We need a hot-swap tray for 3.5-inch SAS and SATA drives in the front bays of our rack servers. Technicians change drives while the server runs, from the front, without tools. Plan on 200,000 a year. It should also take a 2.5-inch drive, hard to the right, connector end in the same plane. Both get screwed in on the bench, to SFF-8301 and SFF-8201. The plug can take 150 N over its last 4 mm, in or out. Nobody should need more than 30 N for that, or 10 N to unlatch, and a 30 N heave on a jammed drive mustn't break anything. Keep it under 150 g empty.

The bay is fixed. Measured from the centre, underside and front face of a tray that's home: trays sit 112 mm apart with a 1 mm steel partition midway, its front edge 4.8 mm back. The left partition has a window 7.7 to 18 mm back and 10.5 to 19 mm up. Guides further back leave 109.4 mm, and there's 27.8 mm of height to the roof or the next tray. The drive's connector end is 172 mm back. Two backplane LEDs, 168.5 mm back, 52.75 mm right, 2.3 and 14.8 mm up, must be visible from the front. The drive gives off 10 W; fans pull air in from the front, and it may warm by 12 K. Screen the air path with no hole over 6 mm across, and touch the metal above at least every 8 mm over the drive's width before the plug mates.

Plastic parts over 4 g must be V-0. The front is black, with a teal mark beside the release that can't wear off, and a 14 x 8 mm label with the same space below for the customer's sticker. We stamp sheet metal, mould plastics and form wire. Our moulding machines run one material per shot, and assembly is by hand at a bench.

**Design reasoning**

## What the bay leaves us

Coordinates are x from the tray's centre, y back from the front face and z up from the underside.

- **Height:** a 3.5-inch drive is up to 26.1 mm high in a space of 27.8 mm. That leaves 1.7 mm for the floor and clearance together.
- **Width:** the drive is up to 101.85 mm wide between guides 109.4 mm apart. Walls, screw heads and the path for the lights share under 4 mm a side.
- **Force:** 150 N at the plug from 30 N at the hand needs at least 5:1, plus something for the latch.
- **Abuse:** 30 N on a jammed drive is multiplied by the same ratio.
- **Air:** 10 W at a 12 K rise needs 10 / (1.2 x 1005 x 12) = 0.7 l/s.

## Main choices

| Question | Chosen | Alternative | Why it loses |
|---|---|---|---|
| What carries the drive | folded steel pan, 0.8 mm | moulded tray, 2 mm floor | 2 + 26.1 = 28.1 mm, over the 27.8 mm available |
| | | two side rails | no floor for the 2.5-inch drive's bottom screws |
| What drives the plug | lever across the front, 81 mm long | half-width lever, 40 mm | 150 x 9 / 40 = 34 N |
| | | flap hinged along the bottom, 27 mm | 150 x 9 / 27 = 50 N |
| Contacts to the metal above | separate 0.1 mm spring strip | fingers cut from the 0.4 mm screen | about 1,900 MPa at 0.4 mm deflection |
| How light reaches the front | light pipes along the right wall | LEDs on the tray | they need power, and the tray has no connector |

## A lever that pushes and pulls on one partition

The lever turns on a vertical pin at x = -47, y = 8.5. Its heel straddles the strip of partition between the front edge and the window. Two claws enter the window and bear on its front edge to drive the tray in. A toe in front of the partition pushes it out.

The claws bear 9 mm from the pin and the lever's end is 81 mm away, so the ratio is 9:1. The lever opens 42 degrees, where the toe has lifted the tray 5.0 mm. The claws can enter the window from 6.0 mm out, so shutting the lever draws the tray home again.

A 30 N pull puts 30 x 81 / 9 = 270 N on the toe. Near its tip the toe is 7.6 mm high and about 1.0 mm thick, with the load 0.5 mm away: 135 N·mm / 1.27 mm3 = about 105 MPa. That calls for a glass-filled plastic, which breaks near 130 MPa. The toe joins both forks, and its root has a 1.3 mm radius.

The pin carries about 300 N. Each end has 1.0 mm of full diameter in its seat: 150 / (2.5 x 1.0) = 60 MPa. On closing, the bezel pushes directly on the front edge of the pan's floor. On pulling, four screws take 75 N each.

## A latch in two colours

The teal mark must not wear off, and a mould takes one material per shot. So the latch is two pieces on one pin: a teal catch, whose front rib is the hook, and a black button that straddles it.

The hook lies 9 mm in front of the pin. A rock of 12.5 degrees moves it 9 x sin 12.5 = 1.95 mm, against a grip of 1.6 mm. The lever pulls on it between 0 and 1.6 mm to the button's side of the pin, so the pull tends to keep it shut.

The latch spring has 12 working turns of 0.35 mm wire and is 20 mm long when free. It gives about 1.1 N as fitted and 1.5 N at release, 9.2 mm from the pin. At the middle of the button, 7.85 mm out, that is 1.8 N, and at its inner edge, 2.1 mm out, 6.6 N. Wire of 0.5 mm, with the same turns and mean diameter, would give 6.2 N at release, and 27 N at that edge. A torsion spring then swings the lever out 11.5 degrees, or 16 mm at its end, until the toe meets the partition.

## Air in, noise out

Air passes a honeycomb of 46 cells in the lever, then a stainless screen with 75 holes of 4.3 x 3.4 mm. The drive starts 4.6 mm behind the screen. This gap opens upward over 4.6 x 102 = 470 mm2, so 0.7 l/s leaves it at 1.5 m/s. A full-height drive then leaves only 27.8 - 26.9 = 0.9 mm above itself, so the bay's gaps decide the cooling.

Sixteen fingers at 6.6 mm pitch stand about 0.7 mm above the screen's flange and are pressed down 0.4 mm by the metal above. Over 4.9 mm of length that is about 480 MPa and 0.4 N each.

## Pieces, materials, processes

| Piece | Material | Process | What it asks of the shape |
|---|---|---|---|
| Pan | galvanised DX51D, 0.8 mm | progressive die | one thickness, rounded corners |
| Bezel | PBT-GF30 V0 | injection mould, slides | 1 degree draft, cored bosses |
| Lever | PBT-GF30 V0 | injection mould; core pins for the bore, slide between the forks | drafted cells |
| Catch | acetal | injection mould | clean hook face |
| Button | PC-ABS V0 | injection mould | gate on the lower edge |
| Shield | stainless 304, 0.4 mm | progressive die | bars wider than the sheet is thick |
| Finger strip | stainless 301, 0.1 mm | progressive die, spot-welded to the shield | fingers along the grain |
| Light pipe | clear PC | injection mould, heat-staked to the pan | gate away from the end faces |
| Lever spring | stainless 301 wire, 0.6 mm | wire bending | still wound up when open |
| Latch spring | stainless 304 wire, 0.35 mm | coiling | closed ends |
| Label | PET, 0.15 mm | die cutting | rounded upper corners |
| Pins, 2 | 23MnB4, 2.5 mm | cut, coined, hardened, plated | chamfered ends |

Only the four 2.2 x 8 tapping screws are bought. They fix the pan to the bezel and clamp the shield's ears between them, which earths the shield.

## Putting it together

1. Weld the finger strip to the shield and hook the shield over the bezel.
2. Seat the latch spring. Slide the button onto the catch, put both in the bezel and push in their pin from below.
3. Stick the label on the lever, set the torsion spring in its notch, place both and push in the lever pin from below.
4. Stake the light pipe to the pan.
5. Bring up the pan. The pipes enter their post and the floor closes off both pins. Drive the four screws.

## Check against the brief

The model doesn't yet have the flaps beside the pan that the bay may call for.

| Target | Verdict |
|---|---|
| 3.5-inch drive | met: 102.2 mm inside for 101.85 mm. A square-edged drive rides 0.1 mm up the pan's bends, 0.2 mm at its widest |
| 2.5-inch drive | met: the right-hand holes lie 4.07 mm inside the 3.5-inch drive's right side, and 14 and 90.6 mm ahead of the same connector plane. But only with undercut M3 heads 0.8 mm high; full-height heads don't suit the floor |
| 150 N from 30 N | met by calculation: worst is 26 N, pulling straight out with the lever fully open. Friction to be tested |
| Last 4 mm | met: 5.0 mm of lift, 4.8 mm with the tray hard left |
| Unlatch under 10 N | met by calculation: at worst 1.5 x 9.2 / 2.1 = 6.6 N, at the button's inner edge, which leaves 3.4 N for friction. Whether so soft a spring snaps the catch shut has to be tested |
| 30 N on a jammed drive | to be tested; the toe has the thinnest margin |
| Under 150 g | met by calculation: pan 95, bezel 15, lever 10, shield 9 and the rest 8 make about 137 g |
| Bay width and height | met: 108.4 mm over ramp and rim in the guides, 110 mm over the bezel in the 111 mm between partitions, 27.5 mm over the flange; the fingers above it yield |
| LEDs visible | to be tested for brightness through 166 mm of pipe |
| 12 K rise | to be tested with the server's fans |
| Holes under 6 mm | missed beside the pan, unless the bay closes the gap named below. Inside the pan it's met: the 75 vents are 5.2 mm across the corners, and the screen's bent sides lie along the pan's walls from the lower screws to the upper ones. Separate ears at the screws would leave a slit of 1.3 x 8.4 mm on each side |
| Contact every 8 mm, before the plug | met: 6.6 mm, touching about 10 mm before home |
| V-0 over 4 g | met: bezel and lever are V-0; the catch and light pipe, which aren't, weigh under 2 g each |
| From the front, no tools, black front | met: button and lever are worked by hand at the front, and both are black, like the bezel |
| Label, sticker, teal mark | met: 16.2 x 10 mm, with 17 x 10.7 mm below; the teal is moulded through |

Still open:

- With the tray hard right, the toe leaves it about 5.1 mm out, and the claws only just reach from there. It may then need a nudge by hand before the lever shuts. Before release, the toe must lift less or the bezel's 0.5 mm of play a side must shrink.
- The claws end about 0.3 mm from the next tray's bezel and can rub it when the tray sits hard left. Shorter claws would cure that but reach less far, so their length has to be worked out together with the play.
- The screen stops at the pan's walls. The 3.6 mm between each wall and the partition is left to the bay. That gap is taller than 6 mm, so a question to the buyer: does the bay close it behind the bezel? If not, the shield needs sprung flaps out to the partitions, and their room beside the claws and light pipes has to be worked out.

design.py (build123d, millimetres) builds the pieces and their assembly, and ends with product, the parts list, where each made piece names the folder of its shop programs. Its other words: bodies: what moves as one, the first standing still; joins: how the copies of a body hold; joints: a tree, each at 0 in the pose drawn; after: joints that move first; holds_by: the pair that keeps a setting, or hand, or load; flexible: thin and springy; stops: copies that meet at the end of a range; springs: their two ends; order: each copy with the way it comes from, and how far; show: about six seconds of the product at work; set: formed after fitting; part_of: the larger machine; carries: the load of its use; yearly: how many are made in a year; spec: the ratings, loads, sizes and flows of such a product; tools: tool points with their payload.

FILE: design.py
"""3.5-inch hot-swap drive tray. The lever's face lies at y = 0 and the pan's underside at z = 0."""
from math import cos, radians, tan

from build123d import *


# Drive seats: SFF-8301 (3.5-inch, 6-32 side holes) and SFF-8201 (2.5-inch, M3 bottom holes)
DRIVE_W, CONNECTOR_Y = 101.6, 172  # a drive of 147 mm leaves a plenum of 4.6 behind the shield
SIDE_HOLE_Y = [CONNECTOR_Y - 28.5 - apart for apart in (0, 101.6)]
SIDE_HOLE_RISE, SIDE_SINK = 6.35, (4.2, 5.6, 100)  # hole, countersink and cone for the drive's 6-32 x 5/32 flat heads
FLOOR_HOLES = [(DRIVE_W / 2 - 4.07 - across, CONNECTOR_Y - back) for across in (0, 61.72) for back in (14, 90.6)]
FLOOR_SINK = 4.4, 5.5, 90  # from below: M3 undercut flat heads of 5.5 x 0.8 lie flush

# Pan
PAN_T, PAN_R = 0.8, 0.65
WALL_X, WALL_H = DRIVE_W / 2 + 0.3, 18.5
FLOOR_X, WALL_Z, RIM_Z = WALL_X - PAN_R, PAN_T + PAN_R, WALL_H - PAN_T - PAN_R  # where the bends begin
FLOOR_Y, WALL_Y, TAB_Y, TAB_H, TOP_TAB_Z = 15.6, 18.5, 14.4, 10.6, (19, 24.4)  # two tabs a side reach along the bezel
APRON_X, APRON_Y = 49.2, 6.5  # the floor runs on under both pins, and butts on the bezel to take the cam's push
FLOOR_END, NOTCH_X, NOTCH_Y = 166, 40, 162
WALL_END, RISE_H, RIM_Y, RIM_LEAD, RIM_TIP_W = 172, 21.5, 44, 4, 1.7
RIM_W, RIM_END = {-1: 2.4, 1: 3.2}, {-1: 142, 1: 164}  # left wall, right wall
SCREW_Z = PAN_T + SIDE_HOLE_RISE
FLOOR_FRONT = [(APRON_X, APRON_Y, 1), (APRON_X, FLOOR_Y, 0.5)]  # right half
FLOOR_REAR = [(FLOOR_X, FLOOR_END), (NOTCH_X + 3, FLOOR_END, 1.5), (NOTCH_X, NOTCH_Y, 1.5)]
WALL_FRONT = [(FLOOR_Y, WALL_Z), (FLOOR_Y, 2.8, 0.5), (TAB_Y, 4, 1), (TAB_Y, TAB_H, 1.5), (WALL_Y, TAB_H, 0.5), (WALL_Y, TOP_TAB_Z[0], 0.5),
              *[(TAB_Y, z, 1) for z in TOP_TAB_Z], (23, TOP_TAB_Z[1], 2), (29, RISE_H, 2), (RIM_Y - 4, RISE_H, 2),
              (RIM_Y - 1.5, RIM_Z - 1, 0.5), (RIM_Y, RIM_Z - 1, 0.5), (RIM_Y, RIM_Z)]
WALL_TIP = [(WALL_END, RIM_Z - 0.5, 4), (WALL_END, 4, 2), (FLOOR_END, 2.4, 0.5), (FLOOR_END, WALL_Z)]
WALL_REAR = {side: [(y, RIM_Z), (y, RIM_Z - 0.5, 0.4), *WALL_TIP] for side, y in RIM_END.items()}
WINDOW_ROWS, MID_WINDOW_X, SIDE_WINDOW_X, LUG_R = [(32, 97), (114, 150)], 18, (28, 43), 4.8
WALL_SLOTS = [*[(y, 10.5, 3.5, 7) for y in (52, 93)], *[(141, SCREW_Z + way * 4, 21, 1) for way in (-1, 1)]]  # y, z, length, height
RAMP_Y, RAMP_Z, RAMP_L, RAMP_W, RAMP_RISE = WALL_END - 1.6, 8.8, 4, 6.5, 35  # lanced outward at each wall's tip to lead the tray in
DIMPLE_Y, DIMPLE_Z, DIMPLE_D, DIMPLE_H, DIMPLE_HOLE = (31, 63, 112, 159), 9, 5, 0.8, 2.3

# Bezel
WIDTH, HEIGHT, DEPTH, DRAFT, ROOT_R = 110, 27, 20, 1, 0.5
MID, PLATE, REBATE, LEAN = HEIGHT / 2, 2.3, 0.8, tan(radians(DRAFT))
BEZEL_Y, POST_Y, POST_X, POST_BACK, CORNER_R, SIDE_TAPER = 3.2, 1.2, 50.1, 9.5, 9, 0.5
BACK_X, BACK_Y, STOP_T, BOSS_Y, BOSS_X, BOSS_H, BOSS_WALL = -39, 17.6, 2.4, 14.6, 40.5, 9.5, 1.4  # rear walls, stop and bosses
SCREW_D, SCREW_L, SCREW_HOLE, PILOT_D, PILOT_L = 2.2, 8, 2.6, 1.9, 8.5
SCREW_Y, SCREW_LEVELS = 17.5, (SCREW_Z, 21.4)
PIN_D, PIN_L, PIN_CHAMFER, HUB_R = 2.5, 25.2, 0.2, 2.7
PIN_SEAT, PIN_BORE, SEAT_TOP = 2.6, 2.7, HEIGHT - REBATE  # in the bezel, where it ends blind, and in the moving pieces

# Lever, catch and button
FACE_H, BEVEL_W, BEVEL_D, SEAM = 26, 1.5, 1.1, 0.2
LEVER_X0, LEVER_X1, LEVER_D, GRILLE_T, EAR_T = -52.3, 34.1, 2.9, 2, 1.8
CELL, CELL_BEVEL, CELL_PITCH, CELL_COLUMNS, GRILLE_W = 4.8, 0.2, 5.8, 13, 61.4
RECESS_X, RECESS_W, RECESS_H, RECESS_D = -41, 17, 21, 0.4
LABEL_W, LABEL_H, LABEL_T, LABEL_Z = 16.2, 10, 0.15, 18.7
LEVER_AT, OPEN, OVERTRAVEL, HEEL_L = Vector(-47, 8.5), 42, 0.2, 9.5
# The maker's own bay: trays 112 apart, a 1 mm partition between them, its front edge at y = 4.8 and a window for the claws from y = 7.7.
# The toe lifts the tray no further than the claws reach, so that they find their window from the open stop.
TOE_X, TOE_Y, FORK_X, CLAW_X, CLAW_Y, CLAW_Z, CLAW_T = -55.6, 3.1, -53.6, -57, 7.7, (11, 15.8), 2.8
TOE_R, TOE_BACK = 1.3, 6.2  # the toe's root, and the rear of the web that joins both forks there
HEEL_Y, BRACE_X, BRACE_Y, BRACE_T = LEVER_AT.Y + 1, -31.7, 8, 1.4  # walls that box in the heel
FLANGE_MID, FLANGE_TIP = 5.8, 4.2  # shallow flanges let the arm flex in a short bay
RIB_X0, RIB_X1, BUTTON_X1, BUTTON_T = LEVER_X1 + SEAM, 36.4, 47.9, 1.5
LATCH_AT, PRESS, TAIL_Y = Vector(RIB_X0, 11.5), 12.5, 19.4
HOOK_Y, HOOK_GRIP, TONGUE_H, TONGUE_Y, BACKING_Y, CATCH_X1 = 2.5, 1.6, 13, 6.4, 3.3, 46.5
TOE_FRONT = [(LEVER_X0, BEVEL_D), (TOE_X + 1.5, BEVEL_D + 0.1, 2), (TOE_X, TOE_Y, 0.3)]
HUB_FRONT = (LATCH_AT.X - HUB_R, LATCH_AT.Y - 1)
CATCH_FLANK = [(RIB_X0, HOOK_Y), HUB_FRONT]
BUTTON_FLANK = [(RIB_X1, BUTTON_T), (RIB_X1, HOOK_Y + SEAM), HUB_FRONT]

# Springs
COIL_WIRE, COIL_D, COIL_X, SPIGOT_D, SPIGOT_L = 0.35, 4.2, 43.5, 3.2, 2.5  # 12 working turns, 20 long when free
TORSION_WIRE, TORSION_R, TORSION_PITCH, TORSION_TURNS, TORSION_Z = 0.6, 2.1, 0.8, 7, 4.5
NEST_R, NEST_Z, NEST_T = 2.6, 6.8, 1.4  # a notched rib in the lever holds the coil on the pin's axis
LEG_ANGLES = 40, -22  # to the bezel's boss, to the lever's back
TORSION_ANGLE = 360 * TORSION_TURNS + 180 + LEG_ANGLES[1] - LEG_ANGLES[0]

# Shield and finger strip
SHIELD_T, SHIELD_R, SHIELD_W, LIP_Y, LIP_Z = 0.4, 0.4, 104.6, 9.3, HEIGHT - REBATE
# Each side of the shield, as bottom, top and front edge: between its two ears it stays behind the claws' swing
SHIELD_EARS = (3.4, TAB_H, TAB_Y), (TAB_H, TOP_TAB_Z[0], WALL_Y), (TOP_TAB_Z[0], 23.7, TAB_Y)
SEAT_X, SHOULDER_Z = WALL_X - SHIELD_T, 24.8
WEB_X, FOOT_Y = SEAT_X - SHIELD_R - 0.5, 23.5
VENT, VENT_PITCH, VENT_COUNT, PUNCH_R = (4.3, 3.4), (5.25, 4.4), (15, 5), 0.3
STAY_X, STAY_T = [(2 * i - 5.5) * VENT_PITCH[0] for i in range(6)], 1  # ribs of the bezel that back every second bar of the web
FINGERS, FINGER_PITCH, FINGER_W, FINGER_T, FINGER_R = 16, 6.6, 2.5, 0.1, 0.5
FINGER_WINDOW_W, FINGER_WINDOW_Y = 3.3, (12, 18.9)
SPINE_Y, SPINE_W, RELIEF_Y = (10.4, 12), 103, 15.5  # under the flange
FINGER_RUNS = [(2, 0), (0.55, 45), (4.2, 10), (1.4, -40)]  # length and slope, from the spine to the tip
FLANGE_Z = HEIGHT + FINGER_T

# Light pipe
PIPE_W, PIPE_H, PIPE_X, PIPE_Z, PIPE_PLAY = 1.6, 2.5, 52.75, (2.3, 14.8), 0.1
PIPE_END, PIPE_LEAD = RAMP_Y - 2.9, 0.3  # they end in the lee of the ramp and run inside the rim, clear of the drive's screws
TIE_X = WALL_X + PAN_T + DIMPLE_H
TIE_W, TIE_T, PEG_D, STAKE_D, STAKE_H = 4, 1.1, 2, 3.6, 0.7


def outline(corners):
    """A face through corners (u, v) or (u, v, radius)."""
    with BuildSketch() as face:
        Polygon(*[c[:2] for c in corners], align=None)
        for u, v, radius in (c for c in corners if len(c) == 3):
            fillet(face.vertices().sort_by_distance((u, v))[0], radius)
    return face.sketch


def box(u0, u1, v0, v1, *radius):
    return [(u, v, *radius) for u, v in ((u0, v0), (u1, v0), (u1, v1), (u0, v1))]


def sided(side, corners):
    """Corners of the right side (1), or their mirror image on the left (-1)."""
    return [(side * u, *rest) for u, *rest in corners]


def prism(plane, corners, amount, taper=0):
    with BuildPart() as solid:
        with BuildSketch(plane):
            add(outline(corners))
        extrude(amount=amount)
        if taper:
            draft(solid.faces().filter_by(plane, reverse=True), plane, taper if amount > 0 else -taper)
    return solid.part


def at_x(x):
    return Plane.YZ.offset(x)


def at_y(y):
    """Sketched in x and z; its normal points to the front."""
    return Plane.XZ.offset(-y)


def at_z(z):
    return Plane.XY.offset(z)


def floor_windows():
    """Six windows; a lug reaches into the front middle one."""
    (y0, y1), (y2, y3), (x0, x1), x = *WINDOW_ROWS, SIDE_WINDOW_X, MID_WINDOW_X
    lug_x, lug_y = FLOOR_HOLES[3]
    lug = [(-x, lug_y + LUG_R, 2), (lug_x + LUG_R, lug_y + LUG_R, 4.5), (lug_x + LUG_R, lug_y - LUG_R, 4.5), (-x, lug_y - LUG_R, 2)]
    sides = [box(side * x0, side * x1, *row, 2.5) for side in (-1, 1) for row in WINDOW_ROWS]
    return [*sides, box(-x, x, y2, y3, 4), box(-x, x, y0, y1, 5) + lug]


def wall_slots():
    return [box(y - l / 2, y + l / 2, z - h / 2, z + h / 2, 0.45 * min(l, h)) for y, z, l, h in WALL_SLOTS]


def rim_lead(side):
    """The corner that is cut off the rear end of a rim, in plan."""
    x, y = WALL_X + RIM_W[side], RIM_END[side]
    return sided(side, [(x, y - RIM_LEAD), (x, y), (WALL_X + RIM_TIP_W, y)])


def ramp(side):
    """A tab that rises outward from its root at the wall's tip."""
    root, way = Vector(WALL_X + PAN_T / 2, RAMP_Y), Vector(0, -1).rotate(Axis.Z, RAMP_RISE)
    with BuildPart() as tab:
        with BuildSketch(at_z(RAMP_Z)):
            with BuildLine():
                FilletPolyline(*sided(side, [root + (0, 1), root, root + way * RAMP_L]), radius=PAN_T)
            trace(line_width=PAN_T)
        extrude(amount=RAMP_W / 2, both=True)
    return tab.part


def make_pan():
    """A folded channel for the drive, with its rims turned outward."""
    outer, bend = WALL_X + PAN_T, PAN_R + PAN_T
    edge = [*FLOOR_FRONT, (FLOOR_X, FLOOR_Y), *FLOOR_REAR]
    with BuildPart() as pan:
        with BuildSketch():
            add(outline(edge + sided(-1, reversed(edge))))
            add([outline(window) for window in floor_windows()], mode=Mode.SUBTRACT)
        extrude(amount=PAN_T)
        with Locations(Plane.XY.rotated((180, 0, 0))), Locations(*[(x, -y) for x, y in FLOOR_HOLES]):
            CounterSinkHole(FLOOR_SINK[0] / 2, FLOOR_SINK[1] / 2, PAN_T, FLOOR_SINK[2])
        foot = [(FLOOR_X - 0.5, 0), (outer, 0, bend), (outer, WALL_Z + 0.3), (WALL_X, WALL_Z + 0.3), (WALL_X, PAN_T, PAN_R), (FLOOR_X - 0.5, PAN_T)]
        for side in (-1, 1):
            rim = [(WALL_X, RIM_Z - 0.1), (WALL_X, WALL_H, bend), (WALL_X + RIM_W[side], WALL_H), (WALL_X + RIM_W[side], WALL_H - PAN_T),
                   (outer, WALL_H - PAN_T, PAN_R), (outer, RIM_Z - 0.1)]
            add(prism(at_y(FLOOR_END), sided(side, foot), FLOOR_END - FLOOR_Y))
            add(prism(at_y(RIM_END[side]), sided(side, rim), RIM_END[side] - RIM_Y))
            add(prism(at_z(WALL_H), rim_lead(side), -PAN_T), mode=Mode.SUBTRACT)
            with BuildSketch(at_x(side * WALL_X)):
                add(outline(WALL_FRONT + WALL_REAR[side]))
                add([outline(slot) for slot in wall_slots()], mode=Mode.SUBTRACT)
                add(outline(box(RAMP_Y - RAMP_L, RAMP_Y + 0.5, RAMP_Z - RAMP_W / 2, RAMP_Z + RAMP_W / 2)), mode=Mode.SUBTRACT)
                with Locations(*[(SCREW_Y, z) for z in SCREW_LEVELS]):
                    Circle(SCREW_HOLE / 2, mode=Mode.SUBTRACT)
            extrude(amount=side * PAN_T)
            add(ramp(side))
            with Locations(*[Plane((side * outer, y, SCREW_Z), z_dir=(side, 0, 0)) for y in SIDE_HOLE_Y]):
                CounterSinkHole(SIDE_SINK[0] / 2, SIDE_SINK[1] / 2, PAN_T, SIDE_SINK[2])
        # Dimples in the right wall carry the light pipe, and sink its staked heads below the drive's side.
        for x, mode in ((outer, Mode.ADD), (WALL_X, Mode.SUBTRACT)):
            with Locations(at_x(x)), Locations(*[(y, DIMPLE_Z, DIMPLE_H / 2) for y in DIMPLE_Y]):
                Cone(DIMPLE_D / 2 + DIMPLE_H, DIMPLE_D / 2, DIMPLE_H, mode=mode)
        with Locations(at_x(outer + DIMPLE_H)), Locations(*[(y, DIMPLE_Z) for y in DIMPLE_Y]):
            Hole(DIMPLE_HOLE / 2, PAN_T)
    return pan.part


def bezel_rooms():
    """What is cored from the rear: the hollow of the post, and at each side the seats for shield and pan and a pocket under the lower boss."""
    hollow = box(WALL_X + 2 * SEAM, PIPE_X + PIPE_W / 2 + PIPE_PLAY, PIPE_Z[0] - PIPE_H / 2 - 0.15, HEIGHT - PLATE - 0.3, ROOT_R)
    rooms, top = [prism(at_y(BEZEL_Y), hollow, BEZEL_Y - DEPTH, -DRAFT)], HEIGHT - PLATE + SEAM
    for side, y in ((-1, TAB_Y - SEAM), (1, POST_BACK)):
        x = SEAT_X + (BOSS_Y - y) * LEAN
        seat = [(x, top), (x, 1.6), (x - 1, 0.6), (x - 1, -1), (WIDTH / 2 + 2, -1), (WIDTH / 2 + 2, top)]
        corner = [(SEAT_X - 0.6, DEPTH), (SEAT_X, DEPTH - 0.6), (SEAT_X, DEPTH)]
        pocket = box(BOSS_X + BOSS_WALL, SEAT_X - BOSS_WALL, PLATE + SEAM, SCREW_Z - PILOT_D / 2 - BOSS_WALL, ROOT_R)
        rooms += [prism(at_y(y), sided(side, seat), y - DEPTH, -DRAFT), prism(at_z(PAN_T), sided(side, corner), top - PAN_T),
                  prism(at_y(DEPTH), sided(side, pocket), DEPTH - BOSS_Y - BOSS_WALL, DRAFT)]
    return rooms


def pilot_holes(side, past=1):
    """The tapered holes for one side's screws, run on by past outside the seat."""
    with BuildPart() as hole:
        with BuildSketch(at_x(side * (SEAT_X - PILOT_L))):
            Circle(PILOT_D / 2)
        extrude(amount=side * (PILOT_L + past))
        draft(hole.faces().filter_by(GeomType.CYLINDER), at_x(side * SEAT_X), -side * 0.6)
    return [Pos(0, SCREW_Y, z) * hole.part for z in SCREW_LEVELS]


def make_bezel():
    """An open frame that carries both pins, with the light post at its right end."""
    half, stop_x, low, high = WIDTH / 2, LEVER_AT.X + HUB_R, PLATE - 0.5, HEIGHT - PLATE + 0.5
    # The pressed button lies flat on a slope beside the post, which cuts into the plates' front edge
    pad, slope = LATCH_AT + (Vector(BUTTON_X1, BUTTON_T) - LATCH_AT).rotate(Axis.Z, PRESS), tan(radians(PRESS))
    landing = [(pad.X - (pad.Y - BEZEL_Y) / slope, BEZEL_Y), (POST_X, pad.Y + (POST_X - pad.X) * slope)]
    with BuildPart() as bezel:
        add(prism(Plane.XY, [(-half, DEPTH), (SIDE_TAPER - half, BEZEL_Y, CORNER_R), *landing, (POST_X + SEAM, POST_Y),
                             (half - SIDE_TAPER, POST_Y, 0.3), (half, DEPTH)], HEIGHT))
        add(prism(at_y(DEPTH), box(-WIDTH, POST_X - 0.75, PLATE, HEIGHT - PLATE, ROOT_R), DEPTH, -DRAFT), mode=Mode.SUBTRACT)
        # A rib on the left rear wall stops the open lever, and the end of the right one the released button.
        add(prism(at_y(DEPTH), box(stop_x, stop_x + STOP_T, BOSS_H - 1, TOP_TAB_Z[0] + 1), DEPTH - BOSS_Y, DRAFT))
        for x0, x1 in ((stop_x + 1, BACK_X), (LATCH_AT.X + HUB_R, SEAT_X)):
            add(prism(at_y(DEPTH), box(x0, x1, low, high), DEPTH - BACK_Y))
        add([prism(at_y(DEPTH), box(x - STAY_T / 2, x + STAY_T / 2, low, high), DEPTH - BACK_Y, DRAFT) for x in STAY_X])
        for side in (-1, 1):
            for z0, z1 in ((low, BOSS_H), (TOP_TAB_Z[0], high)):
                add(prism(at_y(DEPTH), box(side * BOSS_X, side * WALL_X, z0, z1), DEPTH - BOSS_Y, DRAFT))
        with Locations(at_y(BACK_Y)), Locations((COIL_X, MID, SPIGOT_L / 2)):
            Cone(SPIGOT_D / 2, SPIGOT_D / 2 - 0.3, SPIGOT_L)
        add(bezel_rooms(), mode=Mode.SUBTRACT)
        # Groove for the shield's lip, relief under the fingers, rebate for the pan's floor
        lip = LIP_Y + SHIELD_T + SEAM
        groove = [(LIP_Y - SEAM, HEIGHT), (LIP_Y - SEAM, LIP_Z), (lip, LIP_Z), (lip, HEIGHT - SHIELD_R), (lip + SHIELD_R, HEIGHT)]
        for section in (groove, box(RELIEF_Y, DEPTH, LIP_Z, HEIGHT)):
            add(prism(at_x(-SHIELD_W / 2 - SEAM), section, SHIELD_W + 2 * SEAM), mode=Mode.SUBTRACT)
        add(prism(Plane.XY, box(-FLOOR_X, FLOOR_X, APRON_Y, DEPTH), PAN_T), mode=Mode.SUBTRACT)
        with BuildSketch(at_y(POST_Y)), Locations(*[(PIPE_X, z) for z in PIPE_Z]):
            Ellipse(PIPE_W / 2 + PIPE_PLAY, PIPE_H / 2 + PIPE_PLAY)
        extrude(amount=POST_Y - BEZEL_Y, mode=Mode.SUBTRACT)
        with BuildSketch(), Locations(LEVER_AT, LATCH_AT):
            Circle(PIN_SEAT / 2)
        extrude(amount=SEAT_TOP, mode=Mode.SUBTRACT)
        add(pilot_holes(-1) + pilot_holes(1), mode=Mode.SUBTRACT)
    return bezel.part


def fascia(x0, x1, depth, left=0, right=0):
    """A length of the front, bevelled at top and bottom, and at its ends by left and right."""
    z0, z1 = MID - FACE_H / 2, MID + FACE_H / 2
    with BuildPart() as front:
        add(prism(at_x(x0), [(0, z0 + BEVEL_W), (BEVEL_D, z0), (depth, z0), (depth, z1), (BEVEL_D, z1), (0, z1 - BEVEL_W)], x1 - x0))
        add(prism(Plane.XY, [(x0 + left, 0), (x1 - right, 0), (x1, BEVEL_D), (x1, depth), (x0, depth), (x0, BEVEL_D)], HEIGHT), mode=Mode.INTERSECT)
    return front.part


def ear(corners, z, thickness):
    """A flat rib, drawn in plan, that thins toward the rear."""
    root = min(c[1] for c in corners)
    with BuildPart() as rib:
        add(prism(at_z(z), corners, thickness))
        add(prism(at_y(root), box(-WIDTH, WIDTH, z, z + thickness), -DEPTH, DRAFT), mode=Mode.INTERSECT)
    return rib.part


def lever_hollow():
    return prism(at_y(GRILLE_T), box(LEVER_X0 + EAR_T, LEVER_X1 - GRILLE_T, PLATE + EAR_T, HEIGHT - PLATE - EAR_T), GRILLE_T - LEVER_D)

def honeycomb():
    """The grille's openings: columns of four and of three drafted cells with bevelled mouths."""
    with BuildPart() as cell:
        with BuildSketch():
            RegularPolygon(CELL / 2 + CELL_BEVEL, 6, major_radius=False)
        extrude(amount=CELL_BEVEL, taper=45)
        extrude(cell.faces().sort_by(Axis.Z)[-1], GRILLE_T - CELL_BEVEL, taper=2 * DRAFT)
    places = [(i * CELL_PITCH * cos(radians(30)), 0, MID + (j - (3 - i % 2) / 2) * CELL_PITCH)
              for i in range(-(CELL_COLUMNS // 2), CELL_COLUMNS // 2 + 1) for j in range(4 - i % 2)]
    with BuildPart() as cells:
        with Locations(*places):
            add(cell.part, rotation=(-90, 0, 0))
        Box(GRILLE_W, DEPTH, 2 * HEIGHT, mode=Mode.INTERSECT)
    return cells.part

def make_lever():
    """Two forks: their claws cam the tray into its bay, and the toe that they share prises it out. A ramped tongue at the tip goes behind the catch."""
    x, y = LEVER_AT.X, LEVER_AT.Y
    toe = [*TOE_FRONT, (FORK_X, TOE_Y, TOE_R)]
    # The back of each claw lies flat on the bezel's rib when the lever is open.
    heel, root = (LEVER_AT + Vector(HUB_R + (DEPTH - y - along) * LEAN, along).rotate(Axis.Z, OPEN) for along in (HEEL_L, 0))
    fork = [*toe, (FORK_X, CLAW_Y, 0.8), (CLAW_X, CLAW_Y, 0.2), (CLAW_X + 0.2, CLAW_Y + 2.8, 1.5),
            (heel.X, heel.Y, 0.4), (root.X, root.Y, 3), (BRACE_X, BRACE_Y), (BRACE_X, BEVEL_D)]
    flange = [(LEVER_X0, LEVER_D), (LEVER_X0 + LEAN * (HEEL_Y - LEVER_D), HEEL_Y), (x - 2, y + HUB_R + 1.2, HUB_R), (BRACE_X, BRACE_Y, 20),
              (0, FLANGE_MID, 200), (LEVER_X1 - 1.8, FLANGE_TIP, 1), (LEVER_X1 - 1.6, LEVER_D)]
    nest = [(LEVER_X0 + 1, GRILLE_T), (x + NEST_R + 1.6, GRILLE_T), (x + NEST_R + 1.4, HEEL_Y), (x + NEST_R + 0.1, HEEL_Y),
            (x + NEST_R, y - NEST_R, NEST_R - 0.1), (x - NEST_R, y - NEST_R, NEST_R - 0.1), (x - NEST_R - 0.1, HEEL_Y), (LEVER_X0 + 1, HEEL_Y)]
    tip_x, tip_y = RIB_X0 + HOOK_GRIP, HOOK_Y + 0.1
    tongue = [(LEVER_X1 - GRILLE_T, tip_y), (tip_x, tip_y), (tip_x, tip_y + 0.6), (LEVER_X1 - 0.2, TONGUE_Y), (LEVER_X1 - GRILLE_T + 0.1, TONGUE_Y)]
    with BuildPart() as lever:
        add(fascia(LEVER_X0, LEVER_X1, LEVER_D, left=BEVEL_D))
        add(lever_hollow(), mode=Mode.SUBTRACT)
        add(honeycomb(), mode=Mode.SUBTRACT)
        with BuildSketch(at_y(0)), Locations((RECESS_X, MID)):
            RectangleRounded(RECESS_W, RECESS_H, 0.4)
        extrude(amount=-RECESS_D, mode=Mode.SUBTRACT)
        add([ear(flange, z, EAR_T) for z in (PLATE, HEIGHT - PLATE - EAR_T)])
        add([ear(fork, z, CLAW_T) for z in CLAW_Z])
        add(prism(at_z(CLAW_Z[0] + CLAW_T / 2), [*toe, (FORK_X, TOE_BACK), (LEVER_X0 + EAR_T / 2, TOE_BACK)], CLAW_Z[1] - CLAW_Z[0]))
        add(ear(nest, NEST_Z, NEST_T))
        inner = PLATE + EAR_T / 2, HEIGHT - PLATE - EAR_T / 2
        add(prism(at_y(LEVER_D), box(LEVER_X0, LEVER_X0 + EAR_T, *inner), LEVER_D - HEEL_Y, DRAFT))
        add(prism(at_y(GRILLE_T), box(BRACE_X - BRACE_T / 2, BRACE_X + BRACE_T / 2, *inner), GRILLE_T - BRACE_Y, DRAFT))
        add(prism(at_z(MID - TONGUE_H / 2), tongue, TONGUE_H))
        with Locations(LEVER_AT):
            Hole(PIN_BORE / 2)
    return lever.part


def make_catch():
    """Its front rib is the hook that holds the lever; its plate lies between button and spring."""
    x, y = LATCH_AT.X, LATCH_AT.Y
    z = PLATE + EAR_T + 0.1
    arm = [*CATCH_FLANK, (x - HUB_R + 0.2, y + HUB_R, 2), (x + 1.8, y + HUB_R, 2), (CATCH_X1, BACKING_Y), (CATCH_X1, HOOK_Y)]
    with BuildPart() as catch:
        add(fascia(RIB_X0, RIB_X1, HOOK_Y))
        add(prism(at_y(BUTTON_T), box(RIB_X0 + HOOK_GRIP + SEAM, CATCH_X1, z, HEIGHT - z), BUTTON_T - BACKING_Y))
        add([ear(arm, level, EAR_T) for level in (z, HEIGHT - z - EAR_T)])
        with Locations(at_y(BACKING_Y)), Locations((COIL_X, MID, -SPIGOT_L / 2)):
            Cone(SPIGOT_D / 2 - 0.3, SPIGOT_D / 2, SPIGOT_L)
        with Locations(LATCH_AT):
            Hole(PIN_BORE / 2)
    return catch.part


def make_button():
    """The finger pad: it straddles the catch on the same pin, and carries both stops."""
    # Each arm ends in a tail, which the spring holds against the bezel's rear wall.
    tail = [(LATCH_AT.X + HUB_R + (BACK_Y - y) * LEAN, y, radius) for y, radius in ((TAIL_Y, 0.4), (BOSS_Y, 2))]
    arm = [*BUTTON_FLANK, (LATCH_AT.X - HUB_R + 0.1, LATCH_AT.Y + 2, 3), (LATCH_AT.X, TAIL_Y, 1), *tail, (BUTTON_X1 - 0.7, 4, 1), (BUTTON_X1 - 0.5, BUTTON_T)]
    with BuildPart() as button:
        add(fascia(RIB_X1, BUTTON_X1, BUTTON_T, right=BEVEL_W))
        add([ear(arm, z, EAR_T) for z in (PLATE, HEIGHT - PLATE - EAR_T)])
        with Locations(LATCH_AT):
            Hole(PIN_BORE / 2)
    return button.part


def finger_row():
    return [(i - (FINGERS - 1) / 2) * FINGER_PITCH for i in range(FINGERS)]


def vents():
    return [(place.position.X, MID + place.position.Y) for place in GridLocations(*VENT_PITCH, *VENT_COUNT).local_locations]


def shoulder():
    """Where the web widens into the flange, on the right."""
    return [(WEB_X, SHOULDER_Z, 0.5), (SHIELD_W / 2, SHOULDER_Z, 0.5)]


def make_shield():
    """A vented web behind the bezel, a flange over the finger strip, a foot on the pan's floor, and bent sides whose four ears the screws earth to the pan."""
    top, back, bend = FLANGE_Z + SHIELD_T, DEPTH + SHIELD_T, SHIELD_R + SHIELD_T
    edge = [(WEB_X, PLATE), *shoulder(), (SHIELD_W / 2, HEIGHT - 1)]
    flange = [(back, HEIGHT - 1), (back, top, bend), (LIP_Y, top, bend), (LIP_Y, LIP_Z), (LIP_Y + SHIELD_T, LIP_Z),
              (LIP_Y + SHIELD_T, FLANGE_Z, SHIELD_R), (DEPTH, FLANGE_Z, SHIELD_R), (DEPTH, HEIGHT - 1)]
    foot = [(DEPTH, PLATE), (DEPTH, PAN_T, bend), (FOOT_Y, PAN_T), (FOOT_Y, PAN_T + SHIELD_T), (back, PAN_T + SHIELD_T, SHIELD_R), (back, PLATE)]
    lugs = [(z0, z1, [(WEB_X, back), (WALL_X, back, bend), (WALL_X, y), (SEAT_X, y), (SEAT_X, DEPTH, SHIELD_R), (WEB_X, DEPTH)])
            for z0, z1, y in SHIELD_EARS]
    with BuildPart() as shield:
        add(prism(at_y(back), edge + sided(-1, reversed(edge)), SHIELD_T))
        add(prism(at_x(-SHIELD_W / 2), flange, SHIELD_W))
        add(prism(at_x(-WEB_X), foot, 2 * WEB_X))
        add([prism(at_z(z0), sided(side, lug), z1 - z0) for side in (-1, 1) for z0, z1, lug in lugs])
        with Locations(at_x(0)), Locations(*[(SCREW_Y, z) for z in SCREW_LEVELS]):
            Hole(SCREW_HOLE / 2)
        with BuildSketch(at_z(FLANGE_Z)), Locations(*[(x, sum(FINGER_WINDOW_Y) / 2) for x in finger_row()]):
            RectangleRounded(FINGER_WINDOW_W, FINGER_WINDOW_Y[1] - FINGER_WINDOW_Y[0], PUNCH_R)
        with BuildSketch(at_y(back)), Locations(*vents()):
            RectangleRounded(*VENT, PUNCH_R)
        extrude(amount=SHIELD_T, mode=Mode.SUBTRACT)
    return shield.part


def make_finger_strip():
    """A comb of leaf springs, drawn free: they press on the bay's roof or on the tray above."""
    middle = [Vector(SPINE_Y[0], HEIGHT + FINGER_T / 2)]
    for length, slope in FINGER_RUNS:
        middle.append(middle[-1] + Vector(length, 0).rotate(Axis.Z, slope))
    with BuildPart() as strip:
        add(prism(at_z(HEIGHT), box(-SPINE_W / 2, SPINE_W / 2, *SPINE_Y), FINGER_T))
        with BuildSketch(*[at_x(x) for x in finger_row()]):
            with BuildLine():
                FilletPolyline(*middle, radius=FINGER_R + FINGER_T / 2)
            trace(line_width=FINGER_T)
        extrude(amount=FINGER_W / 2, both=True)
    return strip.part


def make_light_pipe(staked=True):
    """Two pipes joined by thin ties, each with a peg that is heat-staked in a dimple of the pan. Chamfered tips find the windows."""
    head_d, head_h = (STAKE_D, STAKE_H) if staked else (PEG_D, STAKE_H * (STAKE_D / PEG_D) ** 2)
    with BuildPart() as pipe:
        with BuildSketch(at_y(PIPE_END)), Locations(*[(PIPE_X, z) for z in PIPE_Z]):
            Ellipse(PIPE_W / 2, PIPE_H / 2)
        extrude(amount=PIPE_END - POST_Y)
        chamfer(pipe.edges().group_by(Axis.Y)[0], PIPE_LEAD)
        add([prism(at_x(TIE_X), box(y - TIE_W / 2, y + TIE_W / 2, *PIPE_Z), TIE_T) for y in DIMPLE_Y])
        for x, d, length in ((TIE_X, PEG_D, PAN_T), (TIE_X - PAN_T, head_d, head_h)):
            with BuildSketch(at_x(x)), Locations(*[(y, DIMPLE_Z) for y in DIMPLE_Y]):
                Circle(d / 2)
            extrude(amount=-length)
    return pipe.part


def torsion_wire():
    """The leg on the bezel's boss, the coil, and the leg on the lever's back."""
    helix = Location(LEVER_AT + (0, 0, TORSION_Z), (0, 0, LEG_ANGLES[0] + 90)) * Helix(TORSION_PITCH, TORSION_PITCH * TORSION_ANGLE / 360, TORSION_R)
    ways = [Vector(1, 0).rotate(Axis.Z, angle) for angle in LEG_ANGLES]
    seats = BOSS_Y - TORSION_WIRE / 2 * ways[0].X, GRILLE_T + TORSION_WIRE / 2 * ways[1].X
    tips = [helix @ end + ways[end] * (seats[end] - (helix @ end).Y) / ways[end].Y for end in (0, 1)]
    coil = Edge.make_spline([helix @ (i / 90) for i in range(91)], tangents=[-ways[0], ways[1]], scale=False)
    return Edge.make_line(tips[0], coil @ 0), coil, Edge.make_line(coil @ 1, tips[1])


def make_lever_spring():
    wire = Wire(torsion_wire())
    with BuildPart() as spring:
        with BuildSketch(Plane(wire @ 0, z_dir=wire % 0)):
            Circle(TORSION_WIRE / 2)
        sweep(path=wire)
    return spring.part


def make_latch_spring():
    with BuildPart() as spring:
        with BuildSketch():
            Circle(COIL_D / 2)
            Circle(COIL_D / 2 - COIL_WIRE, mode=Mode.SUBTRACT)
        extrude(amount=BACK_Y - BACKING_Y)
    return spring.part


def make_label():
    with BuildPart() as label:
        with BuildSketch() as face:
            Rectangle(LABEL_W, LABEL_H)
            fillet(face.vertices().group_by(Axis.Y)[-1], 1)
        extrude(amount=LABEL_T)
    return label.part


def make_pin():
    """Slides in from below, and is shut in between the blind end of its seat and the pan's floor."""
    with BuildPart() as pin:
        Cylinder(PIN_D / 2, PIN_L, align=(Align.CENTER, Align.CENTER, Align.MIN))
        chamfer(pin.edges().filter_by(GeomType.CIRCLE), PIN_CHAMFER)
    return pin.part


def make_screw():
    with BuildPart() as screw:
        with BuildSketch(Plane.XZ):
            add(outline([(0, -SCREW_L), (0.2, -SCREW_L), (SCREW_D / 2, 1.8 - SCREW_L), (SCREW_D / 2, 0), (2.1, 0), (2.1, 1.8, 0.8), (0, 1.8)]))
        revolve(axis=Axis.Z)
        with BuildSketch(at_z(1.8)):
            Rectangle(2.2, 0.5)
            Rectangle(0.5, 2.2)
        extrude(amount=-1, mode=Mode.SUBTRACT)
    return screw.part


if __name__ == "__main__":
    pin, screw = make_pin(), make_screw()
    assembly = Compound(children=[
        Location() * make_pan(),  # Pan-1
        Location() * make_bezel(),  # Bezel-1
        Location() * make_lever(),  # Lever-1
        Location() * make_catch(),  # Catch-1
        Location() * make_button(),  # Button-1
        Location() * make_shield(),  # Shield-1
        Location() * make_finger_strip(),  # Finger strip-1
        Location() * make_light_pipe(),  # Light pipe-1
        Location() * make_lever_spring(),  # Lever spring-1
        Location((COIL_X, BACK_Y, MID), (90, 0, 0)) * make_latch_spring(),  # Latch spring-1
        Location((RECESS_X, RECESS_D, LABEL_Z), (90, 0, 0)) * make_label(),  # Label-1
        *[Location((at.X, at.Y, (PAN_T + SEAT_TOP - PIN_L) / 2)) * pin for at in (LEVER_AT, LATCH_AT)],  # Pin
        *[Location((side * (WALL_X + PAN_T), SCREW_Y, z), (0, side * 90, 0)) * screw for side in (-1, 1) for z in SCREW_LEVELS],  # Screw
    ])

product = {
    "name": "3.5-inch hot-swap drive tray",
    "yearly": 200000,
    "pieces": {
        "Pan": {"folder": "pan", "material": "galvanised steel DX51D", "finish": "zinc steel"},
        "Bezel": {"folder": "bezel", "material": "PBT-GF30 V0", "finish": "#24272d plastic"},
        "Lever": {"folder": "lever", "material": "PBT-GF30 V0", "finish": "#24272d plastic"},
        "Catch": {"folder": "catch", "material": "acetal (POM)", "finish": "#00a5a0 plastic"},
        "Button": {"folder": "button", "material": "PC-ABS V0", "finish": "#24272d plastic"},
        "Shield": {"folder": "shield", "material": "stainless steel 304", "finish": "stainless steel"},
        "Finger strip": {"folder": "finger_strip", "material": "stainless spring steel 301", "finish": "stainless steel", "flexible": True},
        "Light pipe": {"folder": "light_pipe", "material": "PC", "finish": "clear", "set": True},
        "Lever spring": {"folder": "lever_spring", "material": "stainless spring steel 301", "finish": "stainless steel"},
        "Latch spring": {"folder": "latch_spring", "material": "stainless steel 304", "finish": "stainless steel"},
        "Label": {"folder": "label", "material": "PET", "finish": "#d5dae6 plastic"},
        "Pin": {"folder": "pin", "material": "bolt steel 23MnB4", "finish": "zinc steel"},
        "Screw": {"bought": f"TAPPING {SCREW_D}x{SCREW_L}"},
    },
    # Catch and button interlock on one pin and rock as one: the button dips as the lever shuts.
    "bodies": {"frame": [], "lever": ["Lever-1", "Label-1"], "latch": ["Catch-1", "Button-1"]},
    # The finger strip's spine is laser spot-welded under the flange, once between each two fingers.
    "joins": [["Finger strip-1", "Shield-1", "weld"], ["Light pipe-1", "Pan-1", "stake"], ["Label-1", "Lever-1", "glue"]],
    "joints": [
        {"name": "latch", "type": "hinge", "on": "frame", "moves": "latch", "at": [LATCH_AT.X, LATCH_AT.Y, MID], "axis": [0, 0, 1], "range": [0, PRESS]},
        {"name": "lever", "type": "hinge", "on": "frame", "moves": "lever", "at": [LEVER_AT.X, LEVER_AT.Y, MID], "axis": [0, 0, -1], "range": [-OVERTRAVEL, OPEN],
         "after": {"latch": PRESS}, "holds_by": ["Catch-1", "Lever-1"]},
    ],
    "stops": [
        {"joint": "latch", "at": 0, "between": ["Button-1", "Bezel-1"]},
        {"joint": "latch", "at": PRESS, "between": ["Button-1", "Bezel-1"]},
        {"joint": "lever", "at": -OVERTRAVEL, "between": ["Lever-1", "Bezel-1"]},
        {"joint": "lever", "at": OPEN, "between": ["Lever-1", "Bezel-1"]},
    ],
    "springs": [
        {"copy": "Latch spring-1", "from": ["frame", [COIL_X, BACK_Y, MID]], "to": ["latch", [COIL_X, BACKING_Y, MID]]},
        {"copy": "Lever spring-1", "from": ["frame", list(torsion_wire()[0] @ 0)], "to": ["lever", list(torsion_wire()[2] @ 1)]},
    ],
    "order": [
        {"put": ["Bezel-1"]},
        {"group": "shield", "steps": [{"put": ["Shield-1"]}, {"put": ["Finger strip-1"], "path": [[0, 0, -2.5], [0, -20, 0]]}]},
        {"put": ["@shield"], "path": [[0, 0, 1], [0, 20, 0]]},
        {"put": ["Latch spring-1"], "from": [0, -1, 0], "travel": 25},
        {"group": "latch", "steps": [{"put": ["Catch-1"]}, {"put": ["Button-1"], "from": [1, 0, 0], "travel": 20}]},
        {"put": ["@latch"], "from": [0, -1, 0], "travel": 25},
        {"put": ["Pin-2"], "from": [0, 0, -1], "travel": 30},
        {"group": "lever", "steps": [{"put": ["Lever-1"]}, {"put": ["Label-1"], "from": [0, -1, 0], "travel": 5},
                                     {"put": ["Lever spring-1"], "from": [0, 1, 0], "travel": 20}]},
        {"put": ["@lever"], "path": [[-1.5, 0, 0], [0, -25, 0]]},
        {"put": ["Pin-1"], "from": [0, 0, -1], "travel": 30},
        {"group": "pan", "steps": [{"put": ["Pan-1"]}, {"put": ["Light pipe-1"], "from": [1, 0, 0], "travel": 10}]},
        {"put": ["@pan"], "from": [0, 1, 0], "travel": 25},
        {"put": ["Screw-1", "Screw-2"], "from": [-1, 0, 0], "travel": 12},
        {"put": ["Screw-3", "Screw-4"], "from": [1, 0, 0], "travel": 12},
    ],
    "show": [
        {"move": {"latch": PRESS}, "seconds": 0.7},
        {"move": {"lever": 15}, "seconds": 0.4},
        {"move": {"latch": 0, "lever": OPEN}, "seconds": 1.5},
        {"move": {"lever": 5}, "seconds": 2},
        {"move": {"latch": PRESS}, "seconds": 0.3},
        {"move": {"lever": 0}, "seconds": 0.5},
        {"move": {"latch": 0}, "seconds": 0.4},
    ],
    "carries": [{"on": ["Pan-1"], "newtons": 8}],
    "part_of": "rack server",
    "spec": {
        "mates": [["Pan-1", "drive 3.5 bay"]],
        "swap": {"pull": [0, -1, 0], "grip": "Lever-1", "release": "latch", "tools": False},
        "air": {"in": [0, -1, 0], "watts": 10, "rise": 12},
        "size": [WIDTH / 2 - CLAW_X, WALL_END, None],
        "grams": 130,
        "loads": [{"joint": "lever", "newtons": 30}, {"joint": "latch", "newtons": 10}],  # on a jammed drive, about 140 N a claw for a moment
    },
}
